**Kick-off memo: top hat purlin roll former**

Small roofing contractors and steel merchants buy light hat purlins by the bundle, and wait for them. They want to make their own from coil. We will build them a compact roll former that bends strip into a top hat section, crown up, and cuts it to length. Plan for 40 machines a year.

**The work**
- Section: 33 mm high, 63 mm over the flanges, about 20 mm across the crown, webs at 75 degrees, from strip 110 mm wide.
- Strip: galvanised or pre-painted steel, 0.3 to 0.8 mm, yield strength up to 550 MPa. One person changes thickness with hand tools, without changing the forming tools.
- Output: two 6 m purlins a minute, cutting included.
- Length within 2 mm, bow within 2 mm per metre, ends not crushed.

**Where it goes**
- It ships whole in a 20 ft container: at least 5,867 mm long inside, door 2,286 mm wide and 2,134 mm high.
- Mass up to 3.5 t without oil. Width on the floor up to 1.4 m with doors shut.
- Customers' decoilers and run-out tables take strip at 850 to 1,050 mm above the floor.
- Supply: a 400 V, 50 Hz, three-phase socket of 32 A.
- Dusty sheds, 5 to 40 °C.
- The customer fences the line. We cover the drives and put an emergency stop at each end.

**Who makes it**
We are a general machine builder with a fabrication shop, machining centres, lathes, grinders and an assembly hall. Around us are foundries, forges, profile cutters, sheet metal and tube shops, gear cutters, heat treaters, platers, moulders, spark and wire eroders, and the usual dealers in drives, hydraulics and controls.

**Design reasoning**

**What the strip and the container demand**

Two 6 m lengths a minute leave 30 s for each, so the strip must run well above 12 m/min if it stops for the cut. The heaviest cut is 110 x 0.8 mm at a shear strength of 440 MPa, or 38.7 kN for each line of cut. For the rolls I assume 5 kN between a pair, an estimate still to be tested. The container's 5,867 mm limits everything that stands in line.

**Sixteen stations in 5.8 m**

The webs rise by 8 degrees a pass at first and by 6 or 7 degrees later. The flanges start in pass 5. An 8 degree step lifts the strip's edge by about 6.5 mm over one pitch, which stretches it by (6.5/285.75)²/2 = 0.026%. Half as many stations would double the step and quadruple the stretch to 0.10%, more than a third of what 550 MPa strip bears elastically, and the peaks near the rolls are higher. Pass 13 overbends to 80 degrees against springback, and three passes then size the section at 75.

Fifteen pitches of 285.75 mm, with entry guides, straightener and shear, give a bed of 5,800 mm. A pitch of 300 mm would add 214 mm and miss the container.

**Driving the crown, guiding the rest**

At the last pass the lower roll has a radius of 73.6 mm at the crown but only about 41 mm at the flanges, so its surface cannot match the strip everywhere. Once bending starts, the rolls therefore nip only the crown. Each stands 0.1 mm off the flanges, and outside the strip's edge the lower roll is relieved by another 0.5 mm.

The rolls are C45, turned, hardened, ground and chromed. One set serves all thicknesses: it is cut for 0.8 mm strip and closes by 0.5 mm for 0.3 mm strip. Two M20 screws over each upper shaft set the gap, a fifth of a turn for the whole range, against four springs. The price is that in the sizing passes thin strip has at least 0.8 - 0.5 x cos 75° = 0.67 mm of room at the webs.

**Two walls for thirty-four shafts**

Separate stands for each station would have to be lined up one by one. Instead, two 20 mm plates are welded on the beams, and their slots are milled afterwards in one set-up. Shafts drop in from above with their bearing blocks.

With 5 kN in the middle of a 410 mm span, a 55 mm shaft carries 512 N m, about 36 MPa at the keyway. The 68 blocks make 2,720 a year, enough for a pattern, so they are sand cast in grey iron and machined. No other shape that would need tooling comes in such numbers: most plates are cut by laser, beams sawn, round parts turned.

**Power enters in the middle**

A 7.5 kW gear motor gives 1,250 N m at 54 rpm. A 17:24 chain turns station 8 at 38.25 rpm, so strip leaves the last roll at 17.7 m/min. Fifteen chain loops carry the drive on.

I estimate 450 N m for all forming, to be tested. Driven from one end, the first loop would pull for fifteen stations, 4.7 kN. From station 8 the worst loop pulls for eight, 2.5 kN. A taut loop would need 44.5 links. Chains come in even counts, so each has 46, and a sliding idler takes up the rest.

At rated torque the main chain pulls 12.1 kN. Overhung, it would bend the 40 mm shaft end by 12.1 kN x 140 mm, or 270 MPa, reversed each turn. A third bearing outside the chain cuts that to about 83 MPa. It stands on a removable riser, so that the main wheel can slide off.

Only the first three upper rolls are geared, to draw the strip in. The strip turns the others.

**Stop, then cut both sides of a slug**

A shear that travels with the strip would follow it for 0.4 m during a 1.4 s cut, plus run-up. The container leaves 67 mm. So the strip stops.

A single blade against one die would leave one side of the thin section unsupported. I use a pointed 5 mm blade between two dies, with 0.08 mm of clearance a side. It removes a slug, which falls through the bed. Even if both lines were cut at once they would need 77 kN. A 100 mm cylinder at 125 bar pushes with 98 kN. The section is through after little more than 60 of the 75 mm stroke.

Blade and dies are D2, hardened and ground, with their profiles cut by wire and spark. The four posts take 24.5 kN each, about 62 MPa at the thread relief.

A sprung wheel of 500 mm circumference turns a 2,048 line encoder, 0.24 mm a line. The inverter has a creep command, so the strip can slow before it stops.

**Bought in**

Motors, pump, valves, hoses, bearings, chains, the rolls' springs, hydraulic seals, fasteners and controls are standard items. The pump delivers 20.3 L/min, which at 125 bar is 4.2 kW of oil power from a 5.5 kW motor.

**Building it**

1. Weld legs, deck, beams and walls. Mill the walls, paint, screw in the tie rods and bolt on the chain idlers.
2. Build each shaft aside with roll, sleeves, bearings and blocks.
3. Lower the lower shafts, fit the straightener's screws in their bars, then add springs, upper shafts, cap bars and gap screws.
4. Fit measuring wheel, pump set, gear motor, chains and guards.
5. Build die and cylinder aside, erect the shear on its four studs and level it to the strip.
6. Fit tank, hoses and console. Wire, bleed and test.

**Against the brief**

- Section and thickness range: the gaps cover 0.3 to 0.8 mm. To be tested for web angle, above all on 0.3 mm strip, and for scuffed paint where webs and flanges slip on the rolls.
- Thickness change by one person: met, two screws and lock nuts a station and two at the straightener, 34 in all, and a feeler gauge.
- Output: met. About 20.3 s of running and 3 s of blade travel leave over 6 s for ramps, creep and valve.
- Length within 2 mm: resolution is ample, but stopping scatter is to be tested.
- Bow: to be tested. The straightener's upper roll is laid out to move 0 to 5 mm up from the strip's line. The travel below it that some bow will need is unproven. Before release, its screws and springs must be worked out for it. Pressed down, this roll only bends the ends up, so ends that already curve up need another adjustable roll, which the model lacks.
- Ends not crushed: to be tested. The blade clearance is 10% of 0.8 mm strip but 27% of 0.3 mm, so expect more burr on thin strip. If it is too much, the die spacers must be ground thinner.
- Container: met, 5,800 mm long, about 1,180 mm wide, 1,672 mm high, against 5,867, 2,286 and 2,134 mm.
- Width on the floor: met, about 1,180 of 1,400 mm.
- Mass: met, about 3,000 of 3,500 kg without oil.
- Strip height: met, 944 mm at entry and 946 mm at exit, between 850 and 1,050 mm.
- Supply: met, 15 + 11 + 1 = 27 A of 32 A.
- Dust: not shown yet. The bearings are sealed. The console's inlet and fan have filters, and its door, lid and covers have seals. Its sides are plain, because the fan blows outward and would draw unfiltered air in through louvres. So air comes in only through the door's filter, if the seals hold against the fan's suction, which is to be tested.
- Heat: to be tested. About 300 W of losses in 105 m³/h of air warm the console by some 9 K, to 49 °C in a 40 °C shed, which the data sheets of inverter and controls must allow. All this air has to pass the door's filter, so the real flow has to be measured, and may call for a larger fan. The oil's temperature in such a shed, and the pump's suction at 5 °C, still have to be worked out.
- Drives covered, stop at each end: met. Rolls and blade are open, so the machine depends on the customer's fence. For threading, the rolls creep only while a jog switch is held.
- Safe with the fence's gate open: missed. Before release, the stop circuit must take a safety switch on the gate that stops rolls and blade. For threading with the gate open, it must keep the blade locked and itself hold the rolls to creep speed and to a held jog switch, which only the controller does now. Still to be worked out are the safety devices that do this, how they watch the rolls' speed, and their wiring. The model has neither the gate's switch nor this circuit yet.

design.py (build123d, millimetres) builds the pieces and their assembly, and ends with product, the parts list, where each made piece names the folder of its shop programs. Its other words: bodies: what moves as one, the first standing still; joins: how the copies of a body hold; joints: a tree, each at 0 in the pose drawn; stops: copies that meet at the end of a range; loops: pins that close a linkage; couples: gears, screws, belts and cables; followers: pushed along until they touch; springs: their two ends; order: each copy with the way it comes from, and how far; show: about six seconds of the product at work; yearly: how many are made in a year; spec: the ratings, loads, sizes and flows of such a product; drives: what moves each axis; tools: tool points with their payload; harnesses: wires and cables with their ends, holds and runs, cut to length; fills: oil, gas, sand, potting or vacuum in a vessel, not drawn. Part 1 of 7:

FILE: design.py
"""Top hat purlin roll former: sixteen chain-driven stations, a straightener, a hydraulic shear and a console.

The strip runs toward -y. The shear end of the bed is y = 0, the middle of the strip x = 0.
"""

import math
from collections import defaultdict

from build123d import *


# Bed and legs
BED_L, BED_W, BED_TOP = 5800, 520, 710
BEAM_H, BEAM_W, BEAM_WEB, BEAM_FLANGE = 220, 110, 8, 12
BED_UNDER = BED_TOP - BEAM_H
BEAM_X = (BED_W - BEAM_W) / 2
BED_GAP = BED_W - 2 * BEAM_W
END_PLATE_T, HEAD_PLATE_L = 10, 100
EDGE_BREAK = 0.5  # chamfer on the plates' edges that a hand meets
CROSS_W, CROSS_H, CROSS_WALL = 80, 120, 5
CROSS_Y = (800, 1490, 2560, 3970, 4800, 5500)  # one more backs the outboard bearing
CROSS_Z = BED_TOP - BEAM_H / 2
LEG_L, LEG_T, LEG_BEND = 660, 6, 8
LEG_Y = (1490, 3970)
SOLE_T, FOOT_X, LEVEL_Y, ANCHOR_Y, ANCHOR_D, LEG_WINDOW = 20, 220, 270, 190, 22, (170, 160)  # levelling screws and anchors stand inside the legs
RAIL_H, RAIL_T = 55, 6
RAIL_L = LEG_Y[1] - LEG_Y[0] - LEG_L
RAIL_Y = sum(LEG_Y) / 2
BEARER_Y = (2600, 3080, 3560)
DECK_X, DECK_Y, DECK_T = (-330, 200), (2530, 3636), 20
DECK_TOP = RAIL_H + DECK_T
STRUT_T, STRUT_FOOT, BULKHEAD_Y, BULKHEAD_X, BULKHEAD_Z = 16, 220, 3245, (-90, 70), (150, 400)  # they lead the main chain's pull from the deck back into the bed
SLING_D, SLING_EDGE, SLING_Y = 18, 24, (1330, 4470)  # shackle holes for the bare beams, in their inner flanges
STOP_CABLE_TIES = {4: (5560, 5180, 4800, 4420, 4040), 3: (3880, 3690, 3250, 2920, 2590, 2260), 1: (2080, 1800, 1520)}  # places on each cable rod
LEVEL_SCREW, VENT_D, CABLE_ROD_BEND, STAY_SPIGOT = 20, 6, 16, 12
CABLE_ROD_D, CABLE_ROD_L, CABLE_ROD_H, CABLE_RODS = 8, 1800, 25, ((1280, 650), (2100, 560), (3060, 675), (4850, 650))  # middles; the second carries power

# Hat section; the rolls are cut for the thickest strip and stand closed on the thinnest
STRIP_W, STRIP_MAX, STRIP_T = 110, 0.8, 0.3
STRIP_SHEAR, ROLL_NEWTONS = 440, 5000  # shear strength of G550 strip in MPa, and the force between two rolls
STRIP_COAT = 0.02  # zinc and paint a side; the gaps are set to the bare steel, so the shafts spring by this and grip
CROWN_HALF, WEB_L, FLANGE_L, BEND_R, WEB_ANGLE = 8, 29.5, 11, 2, 75
STRIP_Y, FEED = (560, 1960), 600
# Each pass: angle of the webs, angle of the flanges to the webs, width of the rolls; pass 13 overbends by the 6% that thin G550 springs back
FLOWER = {1: (0, 0, 130), 2: (8, 0, 130), 3: (16, 0, 130), 4: (24, 0, 130), 5: (31, 8, 130),
          6: (38, 16, 110), 7: (44, 24, 110), 8: (50, 33, 110), 9: (56, 42, 110), 10: (62, 52, 110), 11: (68, 62, 110),
          12: (74, 71, 80), 13: (80, 80, 80), 14: (WEB_ANGLE, WEB_ANGLE, 80)}
SIZING_PASS = max(FLOWER)  # its rolls also serve the last stations and the straightener
CROWN_D, STEP_UP = 144, 0.25  # first lower roll at the crown, and its growth each pass
RIM_RELIEF = 0.5  # of the lower rolls, outside the strip's edge
SIDE_RELIEF = 0.1  # of each roll, growing down the webs and whole along the flanges: only the crown is nipped and driven

# Mill
STATIONS, PITCH, LAST_Y = 16, 285.75, 1185
STATION_Y = {n: LAST_Y + (STATIONS - n) * PITCH for n in range(1, STATIONS + 1)}
GAP_Y = {n: STATION_Y[n] - PITCH / 2 for n in range(1, STATIONS)}  # midway after station n
LOWER_Z, CENTRES = 872, 124
UPPER_Z = LOWER_Z + CENTRES
ENTRY_Z = LOWER_Z + CROWN_D / 2
CROWN_Z = ENTRY_Z + (SIZING_PASS - 1) * STEP_UP / 2  # underside of the finished crown
SUPPORT_Y, PRESSER_Y, PRESSER_D = 605, 905, 124  # lower and upper roll of the straightener
WALL_T, WALL_TOP, WALL_Y = 20, 1062, (470, 5780)
WALL_IN, WALL_OUT = BEAM_X - WALL_T / 2, BEAM_X + WALL_T / 2
SLOT_W, SLOT_RELIEF, SLIDE_PLAY = 104, 12, 0.2
SLIDE_GROOVE, SLIDE_EDGE, SLIDE_CORNER = 17.2, 2, 6  # the blocks' grooves run on lands beside the slots, milled after welding
# A shaft's two bearings are set against each other: thrust either way goes from its shoulder through bearing and lip to the inner land of that wall
LAND_PLAY = (0.12, 0.38)  # of a block's groove at the inner and the outer land; twice the first is the shaft's end float
BLOCK_W, BLOCK_H, BLOCK_T, BLOCK_HOLE = 120, 116, 44, 47
BEARING_D, BEARING_OD, BEARING_W, BEARING_SPLIT = 45, 85, 19, 57.8  # 6209-2RS
LIP_RELIEF_D, LIP_RELIEF = 76, 2  # the block's lip touches the outer ring only
SHAFT_D, SHAFT_NECK, SHAFT_END_D = 55, 52, 40
SHOULDER_X = BEAM_X - BEARING_W / 2
PLAIN_END_X, HUB_X = 218, 232
ROLL_SEAT, JOURNAL, HUB_SEAT = SHAFT_D - 0.02, BEARING_D + 0.01, SHAFT_END_D - 0.02  # g6 for roll and hubs, k6 for 6209
BLOCK_SEAT = BEARING_OD - 0.01  # housing seat 6209, K7
STACK_HALF, SHAFT_THREAD, SHAFT_PITCH, THREAD_RELIEF = 80, (76, 106), 2, 5
DATUM_D, DATUM_W = 63, 14  # the shaft's collar, against which two nuts draw sleeves and roll
UNDERCUT, LEAD_IN = (2.5, 0.3), 1  # DIN 509 at ground shoulders: width, depth; chamfer of bores
CENTRE_D, END_THREAD, END_SINK, END_DEPTH = 8, 12, 15, 32  # centre holes DIN 332, plain and tapped
SLEEVE_D, KM_D, KM_W = 68, 75, 11
ROLL_KEY, HUB_KEY, SPROCKET_KEY, MOTOR_KEY = (16, 10, 70, 6, 4.3), (12, 8, 32, 5, 3.3), (12, 8, 63, 5, 3.3), (14, 9, 70, 5.5, 3.8)  # DIN 6885: b, h, l, t1, t2
KEYWAY_R, KEY_CHAMFER = 0.5, 0.6
SPRING_D, SPRING_BORE, SPRING_HOLE, SPRING_POCKET, SPRING_PITCH = 15.5, 8.5, 16, 11, 72
SPRING_L = CENTRES - BLOCK_H + 2 * SPRING_POCKET  # 38 free
SPRING_TOP = UPPER_Z - BLOCK_H / 2 + SPRING_POCKET
CAP_L, CAP_W, CAP_T, CAP_PITCH, CAP_BOLT = 190, 36, 20, 150, 12
GAP_SCREW_D, GAP_SCREW_L, GAP_LIFT = 20, 100, 5
TIE_D, TIE_THREAD, TIE_END, TIE_Z = 25, 16, 46, 1040
TIE_HEAD, TIE_HEAD_X = (27, 1.5), (188, 234)  # the left end screws through its wall: thread, and from where to where
CAP_HOLE, CAP_BOLT_Y = 30, [y + s * CAP_PITCH / 2 for y in (PRESSER_Y, *STATION_Y.values()) for s in (1, -1)]
ENCODER_GAP = 15
TIE_Y = (500, 715, 1010, *(y for n, y in GAP_Y.items() if n != ENCODER_GAP))
LIFT_Y, LIFT_Z = (GAP_Y[13] - 40, GAP_Y[5] + 40), WALL_TOP - 30  # the whole machine hangs on four 2 t shackles over the walls' top edges
JACK_L, JACK_H, JACK_T, JACK_TONGUE, JACK_BOLT, JACK_BOLTS = 180, 40, 14, (SLOT_W - 1, 26), 10, 150
JACK_SCREW, BAR_CHAMFER = (12, 90), 1
JACK_Z = {SUPPORT_Y: 975, PRESSER_Y: 888}
PRESSER_SPRING_L = SPRING_TOP - JACK_Z[PRESSER_Y] - JACK_H / 2  # 51 free
DATA_PLATE, DATA_PLATE_AT = (90, 130, 1), (1072, 937)

# Entry guide
GUIDE_Y, GUIDE_Z, GUIDE_BARS, GUIDE_BORE = 5685, 905, 120, TIE_D + 0.2
GUIDE_L, GUIDE_T, GUIDE_BELOW, GUIDE_ABOVE = 170, 40, 25, 55
GUIDE_GROOVE, GUIDE_RANGE, GUIDE_SCREW_D, GUIDE_SCREW_L = (4, 8, 0.5), (-10, 20), 16, 180
GUIDE_LOCK = (8, 20)  # the wing screw that clamps a guide on its rear bar
KNOB_D, KNOB_L, KNOB_NECK, KNOB_FLUTES, FLUTE_D, FLUTE_CIRCLE = 50, 25, 8, 8, 12, 56
COLLAR_D, COLLAR_L, COLLAR_PLAY, COLLAR_GROOVE = 28, 12, 0.1, (13, 6.2)
STOP_BOX_AT, STOP_BOX_THREAD, STOP_TIE_Z = (5722, 1010), (4, 14), 780  # emergency stop and jog switch on the left wall
COLLAR_Z = -WALL_T - COLLAR_PLAY - COLLAR_L / 2

# Measuring wheel
ENCODER_Y = GAP_Y[ENCODER_GAP]
WHEEL_D, WHEEL_W, WHEEL_HUB = 500 / math.pi, 12, (26, 10)  # 500 mm a turn
WHEEL_Z = CROWN_Z + STRIP_T + STRIP_COAT + WHEEL_D / 2
STUB_W, STUB_Z, STUB_END_X = 35, 1003, 30
STUB_PIN, STUB_PIN_SEAT, STUB_PIN_HOLE, STUB_PIN_OFF, STUB_FLAT = (5, 16), 4.98, (5.1, 10), 13, 5
POST_X, ENCODER_POST_D, ENCODER_POST_L, ENCODER_POST_HOLE = 52, 20, 280, 20.5
ARM_X, ARM_W, ARM_T, ARM_Z = (-105, 77), 40, 16, 1180
CARRIER_X, CARRIER_T, CARRIER_W, CARRIER_L, CARRIER_TOP, CARRIER_ROOF = -23, 7, 60, 77, 52, 14
CARRIER_BORE, CARRIER_FILLET, WHEEL_SET_SCREW = 36.1, 5, 5
PLUNGER_X, PLUNGER_D, PLUNGER_HEAD, WHEEL_TRAVEL = (-45, -85), 12, (17, 7), (-1, 12)
BUSH_D, BUSH_SEAT, BUSH_L = 19, 16, 60  # bronze guides of the plungers, pressed into the arm from below
BUSH_Z = ARM_Z + ARM_T - BUSH_L
WHEEL_SPRING_D, WHEEL_SPRING_WIRE, WHEEL_SPRING_COILS, WHEEL_SPRING_FREE = 16, 1.5, 16, 78  # 1.05 N/mm
WHEEL_SPRING_L = BUSH_Z - WHEEL_Z - CARRIER_TOP
PLUNGER_L = WHEEL_SPRING_L + BUSH_L - WHEEL_TRAVEL[0]

# Chain drive and gears
LOOP_CHAIN = dict(pitch=25.4, roller=15.88, inner=17.02, link=25.45, outer=32, pin=8.28, width=36.1, plate=21.1, tooth=16.2)  # ISO 606 16B-1, 60 kN
MAIN_CHAIN = dict(pitch=38.1, roller=25.4, inner=25.4, link=37.9, outer=48, pin=14.63, width=53.4, plate=33.4, tooth=24.1)  # ISO 606 24B-1, 160 kN
LOOP_TEETH, IDLER_TEETH, LOOP_LINKS = 22, 12, 46
WHEEL_TEETH, MOTOR_TEETH, MAIN_LINKS = 24, 17, 48
MAIN_TAKE_UP = 40  # the motor plate goes down so far, which is more than a double link
LOOP_X, MAIN_X = (-252, -294), -372
SPROCKET_HUB, SPROCKET_L, RING_FILLET = 140, 74, 2.5
DRIVE_BOLT, DRIVE_CIRCLE, DRIVE_HOLE, DRIVE_SINK = 16, 105, 34, (26, 22)
MOTOR_HUB, MOTOR_HUB_L, MOTOR_NOSE, MOTOR_SET_SCREW, MOTOR_SET_Z = 90, 98, (70, 16), 10, 80  # the nose passes the drive guard's back
WHEEL_RING = -MAIN_X - HUB_X - SPROCKET_L  # from the main wheel's inner face
WHEEL_HUB_L = WHEEL_RING + MAIN_CHAIN["tooth"] / 2
DRIVE_STATION, GEARED = 8, (1, 2, 3)
DRIVE_Y = STATION_Y[DRIVE_STATION]
OUTBOARD_X = -430  # the drive shaft's third bearing, outside the main chain
PILLOW_H, PILLOW_FOOT, PILLOW_BOLTS, PILLOW_SLOT, PILLOW_BODY = 60, (60, 220, 24), 170, (27, 17), (116, 40)  # UCP308
PILLOW_RING, PILLOW_SEAT, PILLOW_BOLT, PILLOW_WASHER = (56, 33, 19), (90, 28), (16, 150), (17, 30, 3)  # ring: diameter, long side, short side
DRIVE_L = -OUTBOARD_X + PILLOW_RING[2] - HUB_X
WHEEL_NOSE = (52, -OUTBOARD_X - PILLOW_RING[1] - HUB_X - SPROCKET_L)
KNEE_T, KNEE_Y, KNEE_TIP_Z, KNEE_COPE, PAD_T = 16, 32, 590, (43, 38), 25  # the cope passes the cable rod
PAD_Z = 690  # the pad is let into the knees, so that the main wheel slides off over it
RISER_H = LOWER_Z - PILLOW_H - PAD_Z - PAD_T
MODULE, LOWER_TEETH, UPPER_TEETH, GEAR_W, BACKLASH = 4, 36, 26, 40, 0.3
END_WASHER_D, END_WASHER_T, END_BOLT_L, END_BOLT_HEAD = 54, 8, 30, (16, 11.5, 26.6, 1.8)  # DIN 6921: flats, height, flange, its edge
IDLER_AXLE, IDLER_END, IDLER_BEARING, IDLER_HUB, IDLER_NUT = 24, 52, (36, 62, 25.4), 70, (55, 6)  # bearing 3305: inner ring, outside, width; nut: collar, its edge
IDLER_STAND_D, IDLER_FOOT, IDLER_NOSE, IDLER_SLOT, TAKE_UP = 56, (88, 14), 4, 25, (50, 72)  # take-up: from the shafts' level
SLACK_SIDE = {n: 1 if n >= DRIVE_STATION else -1 for n in GAP_Y}  # the upper run is slack after the drive station, the lower one before it
GEARBOX_X, GEARBOX_H, GEARBOX_W, GEARBOX_FEET, GEARBOX_SHAFT = -218, 180, 200, (165, 150), (50, 100)
GEARBOX_RPM, GEARBOX_TORQUE, GEARBOX_GLAND = 54, 1250, (-160, -412, -31)
MOTOR_PLATE, MOTOR_STUDS, MOTOR_PLATE_OFF, MOTOR_STUD_L = (206, 330, 20), (160, 280), -20, 140
MOTOR_STUD_D, GEARBOX_BOLT, GEARBOX_FOOT = 20, 16, 27
GUARD_T, GUARD_BEND, GUARD_X = 2, 2, 330
CHAIN_GUARD_H, CHAIN_GUARD_END, CHAIN_GUARD_SEAM, OIL_HOLE, OIL_OFF = 264, 112, STATION_Y[12], 6, 80
GUARD_TIE_Y, GUARD_TIE_Z, TIE_SLOT, TIE_BRIDGE = ENCODER_Y + 50, (LOWER_Z + 80, LOWER_Z - 80), (3, 7), 6
PILLAR_OFF = 45  # toward the tight run, clear of the idlers
CHAIN_PILLARS = [(GAP_Y[n], LOWER_Z - SLACK_SIDE[n] * PILLAR_OFF) for n in (1, 4, 6, 7, 8, 9, 11, 12, 15)]
GEAR_PILLARS = [(GAP_Y[n], z) for n in (1, 2) for z in (LOWER_Z - PILLAR_OFF, UPPER_Z)]
PILLAR_D, PILLAR_FLATS, PILLAR_STUD, PILLAR_BOLT, PILLAR_HOLE = 20, 19, 16, 8, 20
SCREWED_END = (10, 7.7, 3)  # of pillars and plungers: thread, and its relief's diameter and width
DRIVE_GUARD_W, DRIVE_GUARD_D, DRIVE_GUARD_Z, DRIVE_BACK_W, DRIVE_SCREW_Z, NOSE_ROOM = 356, 148, (174, 1048), 348, 615, 7
KNEE_TIP_X = -GUARD_X - DRIVE_GUARD_D
GEAR_GUARD_X, GEAR_GUARD_Y, GEAR_GUARD_Z, GEAR_GUARD_D = 302, (4795, 5585), (762, 1116), 77  # 8.5 clear of the turning end bolts

# Shear
SHEAR_Y, RELIEF_BAR = 242, 125
STROKE = 75  # the section is through at 63, and the blade holder stops 29 over the die, clear of a finger
STUD_D, STUD_GRID, STUD_TOP, STUD_SLOT = 27, (360, 380), 902, (29, 62)
STUD_SPIGOT = 20
LOWER_PLATE, LOWER_PLATE_TOP = (460, 440, 30), 838
TOP_PLATE, TOP_PLATE_TOP = (390, 330, 30), 1292
POST_D, POST_GRID = 38, (306, 240)
POST_L = TOP_PLATE_TOP - TOP_PLATE[2] - LOWER_PLATE_TOP
LOCK_WASHER = (27.5, 43, 5)
SLUG_SLOT = (140, 14)
DIE_W, DIE_H, DIE_T, DIE_PLAY = 194, 156, 25, 0.6
DIE_BOLT_X, DIE_BOLT_Z, DIE_DOWEL_Z = 81, (30, 132), 92
DIE_HOLE, DIE_DOWEL, DOWEL_DRILL, DOWEL_DEPTH, DIE_LAND, DIE_RELIEF = 13, (10, 36), 9.7, 18, 3, 1.2
DOWEL_SEAT, DOWEL_SLIP = 9.99, 10.03  # the dowels are tight in the entry die only; spacers and die plate slip off them
DOWEL_SLOT = 11  # the die plate is located by one round hole, and kept from turning by a slot of this length
DIE_FUNNEL, DIE_EXIT, DIE_CORNER = 3, 0.4, 0.6  # a side: the mouth toward the mill, and what the second plate is wider; least radius
BLADE_W, BLADE_T, BLADE_CLEAR = 130, 5, 0.08
DIE_GAP = BLADE_T + 2 * BLADE_CLEAR
BLADE_TOP, BLADE_L, BLADE_TIP, BLADE_POINT = 1138, 238, 187, (40, 30)  # point: half width and rise
BLADE_BEVEL, BLADE_THROAT, BLADE_CORNER = 15, 92, 3  # a hollow vee leaves a wedge of 75 degrees at each face
BLADE_BOLT, BLADE_BOLTS, BLADE_BOLT_DROP = 12, 68, 18
FOOT, FOOT_BOLT, FOOT_BOLTS, FOOT_SINK = (188, 80, 64), 16, 88, (26, 19)
FOOT_Y = -DIE_GAP / 2 - DIE_T - FOOT[1] / 2
HOLDER, HOLDER_WEB = (134, 64, 12), (25, 40)
HOLDER_TOP = BLADE_TOP + HOLDER[2]
COUPLING_D, COUPLING_L, COUPLING_FLOOR, COUPLING_SCREW, COUPLING_SCREW_Z = 62, 64, 10, 10, 38
BORE, BARREL_D, ROD_D, ROD_THREAD, ROD_STUD, ROD_ENGAGED = 100, 114, 50, 36, 68, 42
BARREL_SEAM = (1396, 1.5, 0.5)  # height, width, depth
CYLINDER_TOP, CYLINDER_CAP = 1588, (118, 16, 5)
FLANGE_D, FLANGE_T, FLANGE_CIRCLE, FLANGE_BOLT, FLANGE_NECK = 200, 16, 165, 16, (124, 9)
BARREL_Z = (TOP_PLATE_TOP + FLANGE_T, CYLINDER_TOP - CYLINDER_CAP[1])
GLAND_L, GLAND_COLLAR, GLAND_SPIGOT = 60, (110, 6), (80, 28)
PISTON_L, PISTON_BOSS, PISTON_LEAD = 55, (70, 30), (38, 3)  # lead-in for the rod's O-ring: mouth, length
CASTLE_NUT, CASTLE_SLOT, CASTLE_PIN = (29, 38, 50), 7, (6, 50, 33.5)  # DIN 935: hexagon's height, whole height, crown; pin: d, length, height in the nut
ROD_FLATS, ROD_NECK = (41, 16), (48, 17, 4)  # flats: across, length; neck: d, length, lead-in for the seals
PISTON_Z = TOP_PLATE_TOP + GLAND_L + STROKE
PISTON_TOP = PISTON_Z + PISTON_BOSS[1] + PISTON_L
ROD_Z = (HOLDER_TOP + COUPLING_L + ROD_STUD - ROD_ENGAGED, CYLINDER_TOP - CYLINDER_CAP[1] - CYLINDER_CAP[2])
# Seals and guide rings: bore, outside, width, and height in the gland or piston
ROD_SEAL, ROD_WIPER, ROD_GUIDE = (50, 60, 8, 0), (50, 58, 5, -25), (50, 53, 25, 22)
PISTON_SEAL, PISTON_SEAL_Z, PISTON_GUIDE = (85, 100, 9), (35, 71), (97, 100, 15, 50)
GLAND_RING, PISTON_RING = (94, 3.55, 42), (31.5, 2.65, 15)  # O-rings: bore, cord, height
RING_GROOVE = {3.55: 4.8, 2.65: 3.6}  # width by cord, ISO 3601
ROD_RELIEF, POST_RELIEF = (30, 8), (22.5, 6)  # thread reliefs: diameter, width
PORT_Z, BOSS_D, BOSS_SEAT, BOSS_L = (1368, 1552), 30, 54.5, 24
INDICATOR_AT, INDICATOR_D, INDICATOR_Z = (-168, 255), 14, (1132, 1672)
INDICATOR_ARM, INDICATOR_SCREW, INDICATOR_SCREW_X = (30, 10), (8, 16), (-43, -59)  # screw: thread, depth of its hole
SWITCH_PLATE, SWITCH_PLATE_AT = (5, 94, 222), (-117.5, 170)
SWITCH_Z, SWITCH_HOLES, SWITCH_BODY = (1368, 1485), (56, 21), (30, 68, 28)
SWITCH_Y, SWITCH_GLAND, SWITCH_TIE_Z, LEVER_L, ROLLER_D = 163, 18, 1415, 30, 18
POST_TIE_Z = (1228, 1105, 905)
LEVER_Y = SWITCH_Y + 44
DOG_D, DOG_PUSH, DOG_SCREW = 44, 8, 6
DOG_L = SWITCH_Z[1] - SWITCH_Z[0] - STROKE - ROLLER_D + 2 * DOG_PUSH

# Hydraulics; pipe threads ISO 228: major diameter and pitch
G14, G38, G34 = (13.16, 1.337), (16.66, 1.337), (26.44, 1.814)
TANK_X, TANK_Y, TANK_H, TANK_T, TANK_BEND = (-330, 250), (1890, 2370), 175, 3, 4
TANK_FLOOR_T, TANK_LID_T, TANK_LUG = 5, 8, 30
TANK_W, TANK_L = TANK_X[1] - TANK_X[0], TANK_Y[1] - TANK_Y[0]
TANK_AT = (sum(TANK_X) / 2, sum(TANK_Y) / 2)
TANK_TOP = RAIL_H + TANK_FLOOR_T + TANK_H + TANK_LID_T
TANK_BOLT_Y = (TANK_Y[0] - TANK_LUG / 2, TANK_Y[1] + TANK_LUG / 2)
SIGHT_AT = (2020, 186)  # level glass: y, z; the full tank stands near the window's top, and its foot is 30 over the strainer
HATCH_AT, HATCH_D, HATCH_HOLE, HATCH_CIRCLE = (-238, 2230), 170, 120, 148
FILLER_AT, DRAIN_AT, BAFFLE_X, BAFFLE_GAP = (-292, 1990), (1990, 80), -60, 100
FILTER_AT, FILTER_D, FILTER_L, FILTER_HEAD = (215, 2260), 76, 100, (56, 46)
FILTER_RING, FILTER_GROOVE = (20, 3.55), (17.6, 27.2, 2.7)  # O-ring round the outlet, between head and lid
MANIFOLD, PORT_PITCH, RETURN_Z, WORK_Z = (110, 120, 80), 50, 22, 56
MANIFOLD_BOLTS, GAUGE_Y, PORT_DEPTH, VALVE_THREAD = (90, 96), 38, 17, (5, 14)
NG6_PORT = dict(P=(-1.25, 10.4), T=(-1.25, -10.4), A=(7.55, 0), B=(-9.95, 0))  # ISO 4401 NG6, port P toward the pump
NG6_BOLTS = ((20.25, -15.5), (-20.25, -16.25), (-20.25, 16.25), (20.25, 15.5))
MANIFOLD_AT = (-85, FILTER_AT[1] - NG6_PORT["T"][1])
PUMP_X, PUMP_Z, PUMP_MOTOR_Y = 52, 280, 2680
PUMP_CC, PUMP_RPM, PUMP_OFF, PUMP_PORT, PUMP_BODY = 14, 1450, 15.9, 54, (74, 70, 108)
PUMP_BOLTS = [(x, y) for x in (32.5, -63.5) for y in (35.75, -35.75)]  # group 2 flange
BRACKET_T, BRACKET_FOOT, BRACKET_HOLE, BRACKET_BORE, JAW_D, JAW_L, JAW_Z = 15, 284, 14.5, 222, 65, 18, 84
GUSSET, GUSSET_PITCH, GUSSET_TOE = (12, 113, 335), 256, 18  # they keep the pump set's first mode over twice its running speed
BELL_L, BELL_FLANGE, BELL_RECESS = 145, 14, 4.5
PUMP_Y = PUMP_MOTOR_Y - BELL_L
PRESSURE_Z = PUMP_Z + PUMP_OFF
PRESSURE_TUBE, SUCTION_TUBE = (15, 1.5, 40), (22, 1.5, 44)  # d, wall, bend radius
SUCTION_AT, SUCTION_DROP_X, TANK_BOSS = (-230, 100), 192, (42, 36, 12)  # boss: d, length, height outside
FITTING_L, FITTING_SEAT, CHECK_L, STRAINER_L = 30, 14, 60, 80
HOSE_D, HOSE_BORE, HOSE_BEND, FERRULE_L, HOSE_SEAT = 17, 10, 170, 42, 18
HOSE_CLAMP, HOSE_SLACK, HOSE_STAY_T, HOSE_STAY_Z = 30, 1.02, 10, 1000  # a hose shortens by 2% under pressure
HOSE_X, HOSE_Z, HOSE_RISE_Y = -100, CROSS_Z - (CROSS_H + HOSE_CLAMP) / 2, 538

# Console; its own origin is the foot of the near back corner
CONSOLE_AT = (-440, 295, 0)
CONSOLE_W, CONSOLE_D, CONSOLE_H, SHEET, SHEET_BEND = 600, 370, 1018, 2, 2
PLINTH_H, SILL_X, SILL_Z, NECK_Z, NOSE_X, NOSE_Z, TOP_FLAT = 50, -389, 70, 778, -428, 817, 46
LID_SLOPE, LID_L, LID_W, LID_D, LID_GAP = 15, 396, CONSOLE_W + 1, 17, 3
DOOR_Z, DOOR_D, DOOR_GAP, DOOR_LAP = (74, 772), 23, 1, 40
DOOR_HINGE, DOOR_HINGE_Z, LID_HINGE, LID_HINGE_Y = (8, 76), (215, 670), (8, 60), (170, 430)
SEAL_W, SEAL_T, SEAL_SHUT, GASKET_T, GASKET_SHUT = 12, 6, 4, 2, 1.7  # foam and rubber, free and squeezed
DOOR_OPENING = (CONSOLE_W - 2 * DOOR_LAP, DOOR_Z[1] - DOOR_Z[0] - 2 * DOOR_LAP)
LID_OPENING, LID_OPENING_AT, LEDGE_ENDS, LEDGE_DEPTH = (576, 356), 206, (-2.5, 395), LID_D + 2  # places down the lid and under its face
DOOR_OPEN, LID_OPEN = 198, 75
STAY_W, STAY_T, STAY_SLOT, STAY_PIVOT, STAY_POST, STAY_LUG_T = 20, 3, 6.6, (150, 30), (-185, 900), 6  # pivot: down the lid and under it
COVER_EDGE, COVER_Z, COVER_GAP, COVER_SCREW, RIM_T = 34, ((102, 776), (784, 966)), 4, 24, 3
RIM_LAP, RIM_INSET = 14, 56
PANEL_HOLE, PANEL_NOTCH = 22.3, (12.95, 3.2)  # IEC 60947-5-1
# Places on the lid: down the slope from its upper edge, and along the console
STOP_AT, TOUCH_AT = (290, 75), (250, 420)
BUTTON_AT = {"halt": (300, 130), "reset": (300, 180), "start": (205, 235)}
SELECTOR_AT, JOG_AT = ((205, 95), (205, 165)), (300, 235)
LAMP_AT = [(95, 95 + 70 * k) for k in range(4)]
LOCK_AT, LID_LOCK_AT, MAIN_SWITCH_AT, MAINS_AT, CLAMP_SLOT_Z = (532, 480), 351, (-250, 830), (-320, 200), 14
CHASSIS, CHASSIS_X, CHASSIS_Z, CHASSIS_BOLTS = (480, 600), -30, 424, (452, 560)
CONSOLE_SCREW, CONSOLE_BOLT = 5, 6  # threads
DIN_L, DIN_LIP, DIN_GAP, DIN_Y, DIN_Z, INVERTER_AT = 240, 5.5, 0.1, 210, (612, 416, 230), (460, 540)
BUSBAR, BUSBAR_PIN, BUSBAR_PITCH, BUSBAR_POLES, BUSBAR_AT = (12, 14), (4, 10, 1.5), 17.8, 7, (42.5, 14)  # comb in the breakers' rear clamps
RESISTOR, RESISTOR_FOOT, RESISTOR_HOLES, RESISTOR_AT = (60, 175, 30), (215, 3), 200, (470, 255)  # it takes the mill's energy when the inverter brakes
DUCT_W, DUCT_H, DUCT_WALL, DUCT_FINGER, DUCT_Z = 40, 80, 1.5, (6, 12.5), (702, 522, 306)  # fingers: width, pitch
ROW_DUCTS, RISERS = ("Top duct", "Middle duct", "Bottom duct"), ("Control duct", "Power duct")
DUCT_Y = (DIN_Y - (DIN_L + DUCT_W) / 2, DIN_Y + (DIN_L + DUCT_W) / 2)  # of the risers
FAN_CUT, FAN_GRILLE, FAN_DEPTH, FAN_AT, INLET_AT = 125, (150, 6), 60, (-285, 690), (400, 230)
LOOM_BAR_D, LOOM_BAR_BEND, LOOM_BAR_AT, LOOM_BAR_SPAN = 6, 12, (150, 66), (80, 400)  # down the lid and under it
TIE_MOUNT, TIE_MOUNT_AT, FLOOR_MOUNT_AT = (20, 8), ((-62, 800), (-62, 920)), ((-320, 380), (-200, 125))
CASE_STUDS, DOOR_STUD_AT, LID_STUD_AT, CHASSIS_STUD_AT = ((-150, 420), (-330, 500), (-62, 720)), (70, 330), (48, 200), (400, 300)  # earth studs
EARTH_COLLAR, EARTH_STUD_L = (14, 4), 14
BOND_STUD_AT, BED_STUD_AT = (-40, 480), (1000, 550)  # earth points outside the case and on the left beam
CABLE_GLANDS, GLAND_Z = {-70 - 38 * k: d for k, d in enumerate((16, 16, 16, 16, 16, 20, 20, 16))}, 120
SCREEN_GLANDS = (3, 7)  # those that earth the screens of the encoder's and the main motor's cable
CABLE_D = {16: 5.2, 20: 10}  # the cable that each size of gland is shut on
MILL_AMPS, PUMP_AMPS, CONTROL_AMPS = 15, 11, 1
SUPPLY_AMPS = MILL_AMPS + PUMP_AMPS + CONTROL_AMPS

# Catalogue units, to their data sheets
PUMP_MOTOR_D, PUMP_MOTOR_L, PUMP_MOTOR_FINS, PUMP_MOTOR_BOX = 258, 385, (-63, -282), (120, 188, -137)  # box: width, top, middle
PUMP_MOTOR_GLAND = (PUMP_MOTOR_BOX[0] / 2 + 3, 154, PUMP_MOTOR_BOX[2])
PUMP_FLANGE, PUMP_SPIGOT, PUMP_CIRCLE, PUMP_SHAFT, PUMP_KEY = (300, 14), (230, 4), 265, (38, 80), (10, 8, 70, 5, 3.3)  # IEC 132 B5
PUMP_FLANGE_BOLTS = [(x * PUMP_CIRCLE / math.sqrt(8), y * PUMP_CIRCLE / math.sqrt(8)) for x in (1, -1) for y in (1, -1)]
VALVE_BODY, VALVE_SINK, VALVE_COIL, VALVE_CORE, VALVE_PLUG, VALVE_PLUG_AT = (65, 46, 46), 11.5, (45, 53), (32, 74), (30, 30, 42), (59, 68)
RELIEF_BODY = (76, 46, 40)
LEVEL_BODY, LEVEL_PITCH, LEVEL_BOLT = (35, 108, 17), 76, (10, 21)
ENCODER_D, ENCODER_L, ENCODER_SPIGOT, ENCODER_PCD, ENCODER_SHAFT, ENCODER_SHAFT_L, ENCODER_SOCKET = 58, 46, (36, 10), 48, 10, 30, (43, 0, -28)
PANEL_NECK, PANEL_NUT, BEZEL_D, BEZEL_H, CONTACT_BLOCK, CONTACT_PITCH = (22, 1.5), (29, 5), 29.5, 11, (9.7, 38), 10
STOP_HEAD, STOP_STEM, STOP_TRAVEL, STOP_DEPTH = (40, 20, 39), 18, 5, 47  # head: diameter, underside, top
STOP_BOX, STOP_BOX_FLOOR, STOP_BOX_JOG = (68, 53), 4, 50  # the jog switch stands so far beside the mushroom
STOP_BOX_HOLES = ((24, 27 + STOP_BOX_JOG), (-24, -27))
BUTTON_D, BUTTON_TRAVEL, BUTTON_DEPTH = 22.5, 4, 52
SELECTOR_RIM, SELECTOR_GRIP, SELECTOR_TURN, SELECTOR_DEPTH = 9, (8, 27, 16), 90, 45
LAMP_D, LAMP_COLLAR, LAMP_H, LAMP_DEPTH, LENS_THREAD, LENS_SEAT = 29, 3, 12, 42, (23, 1), 7
TOUCH_FRAME, TOUCH_CUT, TOUCH_SCREEN, TOUCH_DEPTH = (214, 158, 6), (197, 141), (154, 86), 39
INVERTER_W, INVERTER_H, INVERTER_D, INVERTER_SINK, INVERTER_BACK, INVERTER_HOLES = 150, 207, 232, 81, (232, 3), (130, 220)
INVERTER_TERMINALS = dict(mains=46, brake=0, motor=-46, control=40)  # along its lower edge
LOCK_D, LOCK_FLAT, LOCK_HEAD, LOCK_PLUG, LOCK_NUT, LOCK_CAM, LOCK_RAMP = 19, 16, (23, 2.5), 13, (22, 3), (40, 16, 3), (5.5, 2.4)
DOOR_LOCK_L, LID_LOCK_L = DOOR_D + SHEET, LEDGE_DEPTH + SHEET
MAIN_SWITCH_PLATE, MAIN_SWITCH_BODY, MAIN_SWITCH_KNOB, MAIN_SWITCH_POLES = (64, 6), (58, 52), (38, 44, 26), (15, -43)  # poles: pitch, depth
MAIN_SWITCH_SCREWS, MAIN_SWITCH_SINK, MAIN_SWITCH_HOLE, MAIN_SWITCH_TURN, MAIN_SWITCH_ENTRY = (48, 48), 2.5, 12, 60, (4, 13, 13)
MAINS_FLANGE, MAINS_SLEEVE, MAINS_SCREWS, MAINS_CUT, MAINS_DEPTH = (75, 6), (63, 46), (60, 60), 50, 30

# Standard fasteners, by thread
COARSE = {4: 0.7, 5: 0.8, 6: 1, 8: 1.25, 10: 1.5, 12: 1.75, 14: 2, 16: 2, 20: 2.5, 24: 3, 27: 3, 36: 4}
FLATS = {5: 8, 6: 10, 8: 13, 10: 16, 12: 18, 14: 21, 16: 24, 20: 30, 24: 36, 27: 41, 36: 55}
CLEARANCE = {4: 4.5, 5: 5.5, 6: 6.6, 8: 9, 10: 11, 12: 13.5, 16: 17.5, 20: 22}
HEX_HEAD = {6: 4, 8: 5.3, 10: 6.4, 12: 7.5, 16: 10, 20: 12.5, 24: 15}
NUT_H = {5: 4.7, 6: 5.2, 8: 6.8, 10: 8.4, 12: 10.8, 14: 12.8, 16: 14.8, 20: 18, 27: 23.8}
THIN_NUT_H = {12: 6, 20: 10, 27: 13.5, 36: 18}
CAP_HEAD = {4: (7, 3), 5: (8.5, 4), 6: (10, 5), 8: (13, 6), 10: (16, 8), 12: (18, 10), 16: (24, 14)}

RIGHT, LEFT, BACK, FRONT, UP, DOWN = (1, 0, 0), (-1, 0, 0), (0, 1, 0), (0, -1, 0), (0, 0, 1), (0, 0, -1)
LOW = (Align.CENTER, Align.CENTER, Align.MIN)
CUT = Mode.SUBTRACT
SIDES = (1, -1)


# ---------------------------------------------------------------- Features

def facing(at, way=UP, x=None):
    """A place whose z axis points along way."""
    return Plane(origin=at, z_dir=way, x_dir=x or (DOWN if way[0] else RIGHT)).location


def across(s):
    return (s, 0, 0)


def grid(dx, dy, x=0, y=0):
    return [(x + i * dx / 2, y + j * dy / 2) for i in SIDES for j in SIDES]


def circle_of(d, count, start=0):
    return [(d / 2 * math.cos(a), d / 2 * math.sin(a)) for a in (math.radians(start + 360 * k / count) for k in range(count))]


def slab(x, y, z, mode=Mode.ADD):
    """A block; each size is a pair of limits, or a width about zero."""
    spans = [sorted(v) if isinstance(v, tuple) else (-v / 2, v / 2) for v in (x, y, z)]
    with Locations(tuple(a for a, b in spans)):
        Box(*(b - a for a, b in spans), align=Align.MIN, mode=mode)


def boss(d, length, *points, way=UP, mode=Mode.ADD):
    with Locations(*[facing(p, way) for p in points or [(0, 0, 0)]]):
        Cylinder(d / 2, length, align=LOW, mode=mode)


def drill(d, depth, *points, way=UP):
    boss(d, depth, *points, way=way, mode=CUT)


def outline(points, plane=Plane.XY):
    """A closed sketch; a third number rounds that corner."""
    with BuildSketch(plane) as sketch:
        with BuildLine():
            Polyline(*[p[:2] for p in points], close=True)
        make_face()
        for u, v, radius in (p for p in points if len(p) == 3):
            fillet(sketch.vertices().sort_by_distance((u, v, 0))[0], radius)
    return sketch.sketch


def prism(points, plane, length, mode=Mode.ADD):
    extrude(outline(points, plane), length, dir=plane.z_dir, mode=mode)


def turn(points, mode=Mode.ADD):
    """A body of revolution about z, from diameters and heights."""
    revolve(outline([(d / 2, *rest) for d, *rest in points], Plane.XZ), Axis.Z, mode=mode)


def hoop(bore, outside, width, z=0, mode=Mode.ADD):
    turn([(bore, z), (outside, z), (outside, z + width), (bore, z + width)], mode)


def hexagon(flats, height, z=0):
    """A hexagon with chamfered corners."""
    corners, edge = flats / math.cos(math.pi / 6), 0.06 * flats
    with BuildPart(mode=Mode.PRIVATE) as blank:
        prism(circle_of(corners, 6), Plane.XY.offset(z), height)
        turn([(0, z), (0.98 * flats, z), (corners + 0.2, z + edge), (corners + 0.2, z + height - edge), (0.98 * flats, z + height), (0, z + height)], Mode.INTERSECT)
    add(blank.part)


def folded(path, t, radius):
    """The section of a folded sheet: one face follows path, the metal lies to its left."""
    points = [Vector(p) for p in path]
    ways = [(b - a).normalized() for a, b in zip(points, points[1:])]
    near, far = [], []
    for p, a, b in zip(points, ways[:1] + ways, ways + ways[-1:]):
        q = p + Vector(-a.Y - b.Y, a.X + b.X) * (t / (1 + a.dot(b)))
        bend = a.cross(b).Z
        radii = [(), ()] if abs(bend) < 1e-9 else [(radius + t,), (radius,)][::1 if bend > 0 else -1]
        near.append((p.X, p.Y, *radii[0]))
        far.append((q.X, q.Y, *radii[1]))
    return near + far[::-1]


def tray(length, width, depth, t, radius):
    """A sheet with its outer face on z = 0 and four flanges folded down, with relieved corners."""
    back = radius + t
    for span, run, plane in ((length, width, Plane.XZ), (width, length, Plane.YZ)):
        prism(folded([(span / 2, -depth), (span / 2, 0), (-span / 2, 0), (-span / 2, -depth)], t, radius), plane.offset(back - run / 2), run - 2 * back)
    for s in SIDES:
        slab((s * length / 2, s * (length / 2 - t)), width - 2 * t - 1, (-depth, -back - t))
        slab(length, (s * width / 2, s * (width / 2 - t)), (-depth, -back - t))


def thread_relief(d, root, width):
    return [(d, -width), (root, -width), (root, 0)]


def screwed_end(tip):
    """Diameters and heights of a stud below a shoulder at z = 0."""
    d = SCREWED_END[0]
    return [(0, tip), (d - 2, tip), (d, tip + 1), *thread_relief(*SCREWED_END)]


def hub(d, length):
    turn([(0, 0), (d - 2 * LEAD_IN, 0), (d, LEAD_IN), (d, length - LEAD_IN), (d - 2 * LEAD_IN, length), (0, length)])


def plain_bore(d, z, lead=LEAD_IN):
    turn([(0, z[0]), (d + 2 * lead, z[0]), (d, z[0] + lead), (d, z[1] - lead), (d + 2 * lead, z[1]), (0, z[1])], CUT)


def keyed_bore(d, key, z):
    plain_bore(d, z)
    half, floor = key[0] / 2, d / 2 + key[4]
    prism([(0, -half), (floor, -half, KEYWAY_R), (floor, half, KEYWAY_R), (0, half)], Plane.XY.offset(z[0]), z[1] - z[0], CUT)


def key_seat(d, key, z, mode=CUT):
    """The round-ended seat of a key, on the +x side of a shaft along z."""
    with BuildSketch(Plane.YZ.offset(d / 2 - key[3])) as seat:
        with Locations((0, z)):
            SlotOverall(key[2], key[0], rotation=90)
    extrude(seat.sketch, key[1], mode=mode)


def pipe(points, d, bore, radius):
    with BuildPart() as part:
        with BuildLine() as path:
            FilletPolyline(*points, radius=radius)
        with BuildSketch(Plane(origin=points[0], z_dir=Vector(points[1]) - Vector(points[0]))):
            Circle(d / 2)
            if bore:
                Circle(bore / 2, mode=CUT)
        sweep(path=path.wire())
    return part.part


# ---------------------------------------------------------------- Standard parts

def make_ring(bore, outside, width):
    with BuildPart() as ring:
        hoop(bore, outside, width)
    return ring.part


def make_round(d, length):
    with BuildPart() as bar:
        turn([(0, 0), (0.9 * d, 0), (d, 0.05 * d), (d, length - 0.05 * d), (0.9 * d, length), (0, length)])
    return bar.part


def make_threaded_rod(d, length):
    with BuildPart() as bar:
        turn([(0, 0), (0.9 * d, 0), (d, -0.05 * d), (d, 0.05 * d - length), (0.9 * d, -length), (0, -length)])
    return bar.part


def make_bolt(d, length):
    with BuildPart() as bolt:
        hexagon(FLATS[d], HEX_HEAD[d])
        boss(d, length, way=DOWN)
    return bolt.part


def make_cap_screw(d, length):
    head, socket = CAP_HEAD[d]
    with BuildPart() as screw:
        turn([(0, -length), (d, -length), (d, 0), (head, 0), (head, 0.9 * d), (head - 0.2 * d, d), (0, d)])
        prism(circle_of(socket / math.cos(math.pi / 6), 6), Plane.XY.offset(0.45 * d), d, CUT)
    return screw.part


def make_set_screw(d, length):
    with BuildPart() as screw:
        add(make_threaded_rod(d, length))
        prism(circle_of(0.5 * d / math.cos(math.pi / 6), 6), Plane.XY.offset(-0.6 * d), d, CUT)
    return screw.part


def make_pan_screw(d, length):
    with BuildPart() as screw:
        turn([(0, -length), (d, -length), (d, 0), (2 * d, 0), (2 * d, 0.78 * d, 0.4 * d), (0, 0.78 * d)])
        for size in ((d, 0.2 * d), (0.2 * d, d)):
            slab(*size, (0.3 * d, d), CUT)
    return screw.part


def make_wing_screw(d, length):
    wing = [(0.7 * d, 0.3 * d), (2.7 * d, 1.7 * d, d / 2), (2.2 * d, 2.8 * d, d / 2)]
    with BuildPart() as screw:
        turn([(0, -length), (d, -length), (d, 0), (2 * d, 0), (1.6 * d, 1.3 * d), (0, 1.3 * d)])
        prism(wing + [(0, 1.2 * d)] + [(-x, *rest) for x, *rest in wing[::-1]], Plane.XZ.offset(-0.2 * d), 0.4 * d)
    return screw.part


def make_nut(d, heights=NUT_H):
    with BuildPart() as nut:
        hexagon(FLATS[d], heights[d])
        drill(d, heights[d])
    return nut.part


def make_flange_nut(d, flange, edge):
    with BuildPart() as nut:
        hexagon(FLATS[d], d)
        turn([(0, 0), (flange, 0), (flange, edge), (FLATS[d] - 1, 2 * edge), (0, 2 * edge)])
        drill(d, d)
    return nut.part


def make_flange_bolt(d, length, flats, height, flange, edge):
    with BuildPart() as bolt:
        hexagon(flats, height)
        turn([(0, -length), (d, -length), (d, 0), (flange, 0), (flange, edge), (flats - 1, 2 * edge), (0, 2 * edge)])
    return bolt.part


def make_key(key):
    with BuildPart() as part:
        key_seat(2 * key[3], key, 0, Mode.ADD)
        chamfer(part.edges().group_by(Axis.X)[-1], KEY_CHAMFER)
    return part.part


def make_shaft_nut():
    with BuildPart() as nut:
        turn([(SHAFT_D, 0), (KM_D - 8, 0), (KM_D, 2), (KM_D, KM_W), (SHAFT_D, KM_W)])
        with PolarLocations(KM_D / 2, 4):
            Box(6, 7, 3 * KM_W, mode=CUT)
    return nut.part


def make_spring_pin(d, length):
    with BuildPart() as pin:
        add(make_round(d, length))
        drill(0.6 * d, length)
        slab(0.1 * d, (0, d), (0, length), CUT)
    return pin.part


def make_o_ring(bore, cord):
    with BuildPart() as ring:
        Torus((bore + cord) / 2, cord / 2)
    return ring.part


def make_set_collar():
    with BuildPart() as collar:
        hoop(GUIDE_SCREW_D, COLLAR_D, COLLAR_L)
        drill(6, COLLAR_D, (0, 0, COLLAR_L / 2), way=LEFT)
    return collar.part


# ---------------------------------------------------------------- Bed and legs

def beam_holes(side):
    """Size, depth, places and way of the holes for shear studs, shackles, cable rods, earth bolt and guard stays."""
    holes = [(STUD_SPIGOT, BEAM_FLANGE, [(x - side * BEAM_X, y - BED_L / 2, BEAM_H / 2) for x, y in grid(*STUD_GRID, 0, SHEAR_Y) if x * side > 0], DOWN),
             (SLING_D, BEAM_FLANGE, [(side * (SLING_EDGE - BEAM_W / 2), y - BED_L / 2, BEAM_H / 2) for y in SLING_Y], DOWN)]
    if side < 0:
        holes.append((CABLE_ROD_D + 0.2, BEAM_WEB, [(-BEAM_WEB / 2, y + s * CABLE_ROD_L / 2 - BED_L / 2, z - CROSS_Z) for y, z in CABLE_RODS for s in SIDES], RIGHT))
        holes.append((CLEARANCE[CONSOLE_BOLT], BEAM_WEB, [(-BEAM_WEB / 2, BED_STUD_AT[0] - BED_L / 2, BED_STUD_AT[1] - CROSS_Z)], RIGHT))
        holes.append((STAY_SPIGOT, BEAM_WEB, [(-BEAM_WEB / 2, DRIVE_Y + s * PITCH / 2 - BED_L / 2, 0) for s in SIDES], RIGHT))
    return holes

def bed_beam(side):
    w, h, web, inner = BEAM_W / 2, BEAM_H / 2, BEAM_WEB / 2, BEAM_H / 2 - BEAM_FLANGE
    half = [(w, -h), (w, -inner), (web, -inner), (web, inner), (w, inner), (w, h)]
    with BuildPart() as beam:
        prism(half + [(-x, -z) for x, z in half], Plane.XZ.offset(END_PLATE_T - BED_L / 2), BED_L - 2 * END_PLATE_T)
        for d, depth, places, way in beam_holes(side):
            drill(d, depth, *places, way=way)
    return beam.part


def make_right_beam():
    return bed_beam(1)


def make_left_beam():
    return bed_beam(-1)


def make_cable_rod():
    half = CABLE_ROD_L / 2
    return pipe([(0, -half, -BEAM_WEB), (0, -half, CABLE_ROD_H), (0, half, CABLE_ROD_H), (0, half, -BEAM_WEB)], CABLE_ROD_D, 0, CABLE_ROD_BEND)


def make_end_plate():
    with BuildPart() as plate:
        slab(BED_W, (-END_PLATE_T, 0), (0, BEAM_H))
        chamfer(plate.edges().group_by(Axis.Y)[0], EDGE_BREAK)
        prism([(x, z, 3) for x, z in ((-BED_W / 2, 0), (BED_W / 2, 0), (BED_W / 2, BEAM_H), (-BED_W / 2, BEAM_H))], Plane.XZ, END_PLATE_T, Mode.INTERSECT)
    return plate.part


def make_head_plate():
    with BuildPart() as plate:
        slab(BED_GAP, (0, HEAD_PLATE_L), (0, BEAM_FLANGE))
    return plate.part


def make_cross_member():
    with BuildPart() as member:
        with BuildSketch(Plane.YZ):
            RectangleRounded(CROSS_W, CROSS_H, 2 * CROSS_WALL)
            RectangleRounded(CROSS_W - 2 * CROSS_WALL, CROSS_H - 2 * CROSS_WALL, CROSS_WALL, mode=CUT)
        extrude(amount=BEAM_X - BEAM_WEB / 2, both=True)
        drill(VENT_D, CROSS_WALL, (HOSE_X, 0, -CROSS_H / 2))  # vent, tapped for a hose clamp
    return member.part


def make_leg_shell():
    x, y = BEAM_W / 2, LEG_L / 2
    with BuildPart() as shell:
        prism(folded([(-x, -y), (x, -y), (x, y), (-x, y)], LEG_T, LEG_BEND), Plane.XY, BED_UNDER)
    return shell.part


def make_leg_back():
    """Levelling screw and anchor nut are reached through a window at the leg's end."""
    width, height = LEG_WINDOW
    with BuildPart() as back:
        slab((0, LEG_T), LEG_L - 2 * LEG_T, (0, BED_UNDER - SOLE_T))
        with BuildSketch(Plane.YZ):
            with GridLocations(LEVEL_Y + ANCHOR_Y, 0, 2, 1):
                RectangleRounded(width, 2 * height, 20)
        extrude(amount=LEG_T, mode=CUT)
    return back.part


def sole_holes(y):
    return [(FOOT_X - BEAM_X, s * y, SOLE_T) for s in SIDES]


def make_leg_sole():
    x0, x1, y = -BEAM_W / 2, BEAM_W / 2 - LEG_T, LEG_L / 2 - LEG_T
    with BuildPart() as sole:
        prism([(x0, -y), (x1, -y, LEG_BEND + 2), (x1, y, LEG_BEND + 2), (x0, y)], Plane.XY, SOLE_T)
        drill(ANCHOR_D, SOLE_T, *sole_holes(ANCHOR_Y), way=DOWN)
        drill(LEVEL_SCREW, SOLE_T, *sole_holes(LEVEL_Y), way=DOWN)
    return sole.part


def floor_channel(length):
    w, inner = BEAM_W / 2, BEAM_W / 2 - RAIL_T
    prism([(-w, 0), (-inner, 0), (-inner, RAIL_H - RAIL_T), (inner, RAIL_H - RAIL_T), (inner, 0), (w, 0), (w, RAIL_H), (-w, RAIL_H)], Plane.XZ.offset(-length / 2), length)


def make_floor_rail():
    with BuildPart() as rail:
        floor_channel(RAIL_L)
        drill(8, RAIL_T, *[(0, y - RAIL_Y, RAIL_H) for y in TANK_BOLT_Y], way=DOWN)
    return rail.part


def make_bearer():
    with BuildPart() as bearer:
        floor_channel(BED_GAP)
    return bearer.part


def make_bearing_knee():
    """It is welded to web and flanges of the left beam, carries the outboard bearing's pad, and holds the drive guard at its tip."""
    web, edge, low, high = -BEAM_X - BEAM_WEB / 2, -BED_W / 2, BED_UNDER + BEAM_FLANGE, BED_TOP - BEAM_FLANGE
    cope_x, cope_z, pad_x = web - KNEE_COPE[0], high - KNEE_COPE[1], OUTBOARD_X + PILLOW_FOOT[0] / 2
    with BuildPart() as knee:
        prism([(web, low), (edge, low), (KNEE_TIP_X, KNEE_TIP_Z), (KNEE_TIP_X, PAD_Z), (pad_x, PAD_Z), (pad_x, BED_TOP), (edge, BED_TOP), (edge, high),
               (cope_x, high), (cope_x, cope_z, 12), (web, cope_z)], Plane.XZ.offset(-KNEE_T / 2), KNEE_T)
        drill(PILLAR_BOLT, PILLAR_HOLE, (KNEE_TIP_X, 0, DRIVE_SCREW_Z), way=RIGHT)
    return knee.part


def pillow_bolts(z, x=0, y=0):
    return [(x, y + s * PILLOW_BOLTS / 2, z) for s in SIDES]


def make_bearing_pad():
    with BuildPart() as pad:
        slab(*PILLOW_FOOT[:2], (0, PAD_T))
        drill(PILLOW_BOLT[0], PAD_T, *pillow_bolts(0))
    return pad.part


def make_bearing_riser():
    """It is faced to the height that brings the third bearing in line with the other two."""
    with BuildPart() as riser:
        slab(*PILLOW_FOOT[:2], (0, RISER_H))
        drill(CLEARANCE[PILLOW_BOLT[0]], RISER_H, *pillow_bolts(0))
    return riser.part


def motor_studs():
    return grid(*MOTOR_STUDS, GEARBOX_X, DRIVE_Y + MOTOR_PLATE_OFF)


def make_deck():
    with BuildPart() as deck:
        slab(DECK_X, (0, DECK_Y[1] - DECK_Y[0]), (0, DECK_T))
        fillet(deck.edges().filter_by(Axis.Z), 10)
        drill(MOTOR_STUD_D, DECK_T, *[(x, y - DECK_Y[0], 0) for x, y in motor_studs()])
        drill(ANCHOR_D, DECK_T, *[(0, y, 0) for y in (2 * SLING_EDGE, DECK_Y[1] - DECK_Y[0] - 2 * SLING_EDGE)])  # for shackles
    return deck.part


def make_deck_strut():
    """Behind the gear motor it stands between deck and left beam, and is welded to both and to the leg."""
    with BuildPart() as strut:
        prism([(DECK_X[0], DECK_TOP), (DECK_X[0] + STRUT_FOOT, DECK_TOP), (-BED_GAP / 2, BED_UNDER), (-BED_W / 2, BED_UNDER)], Plane.XZ, STRUT_T)
    return strut.part


def make_deck_bulkhead():
    """Ahead of the motor plate it reaches round the motor, from the deck's edge into the left beam."""
    (near, far), (arm, shoulder), corner = BULKHEAD_X, BULKHEAD_Z, 4 * STRUT_T
    web, flange, low, high = BEAM_WEB / 2 - BEAM_X, -BED_GAP / 2, BED_UNDER + BEAM_FLANGE, BED_TOP - BEAM_FLANGE
    with BuildPart() as bulkhead:
        prism([(DECK_X[0], DECK_TOP), (far, DECK_TOP), (far, shoulder, corner), (near, high, corner), (web, high, STRUT_T), (web, low, STRUT_T), (flange + STRUT_T, low),
               (near, low - corner, corner), (near, arm, corner), (DECK_X[0], arm, STRUT_T)], Plane.XZ.offset(-STRUT_T / 2), STRUT_T)
    return bulkhead.part


# ---------------------------------------------------------------- Mill

def tie_places():
    return [(y, TIE_Z) for y in TIE_Y] + [(GUIDE_Y + s * GUIDE_BARS / 2, GUIDE_Z) for s in SIDES]


def block_slots():
    """The middle of each slot's floor."""
    return [(y, LOWER_Z - BLOCK_H / 2) for y in (SUPPORT_Y, PRESSER_Y, *STATION_Y.values())]


def idler_slots():
    return [(y, LOWER_Z + SLACK_SIDE[n] * sum(TAKE_UP) / 2) for n, y in GAP_Y.items()]


def slide_land(y, z):
    """The outline of the milled land round the slot whose floor lies there."""
    half, foot, top = BLOCK_W / 2 + SLIDE_EDGE, z - BED_TOP - SLIDE_CORNER, WALL_TOP - BED_TOP + WALL_T
    return [(y - half, foot, SLIDE_CORNER), (y + half, foot, SLIDE_CORNER), (y + half, top), (y - half, top)]
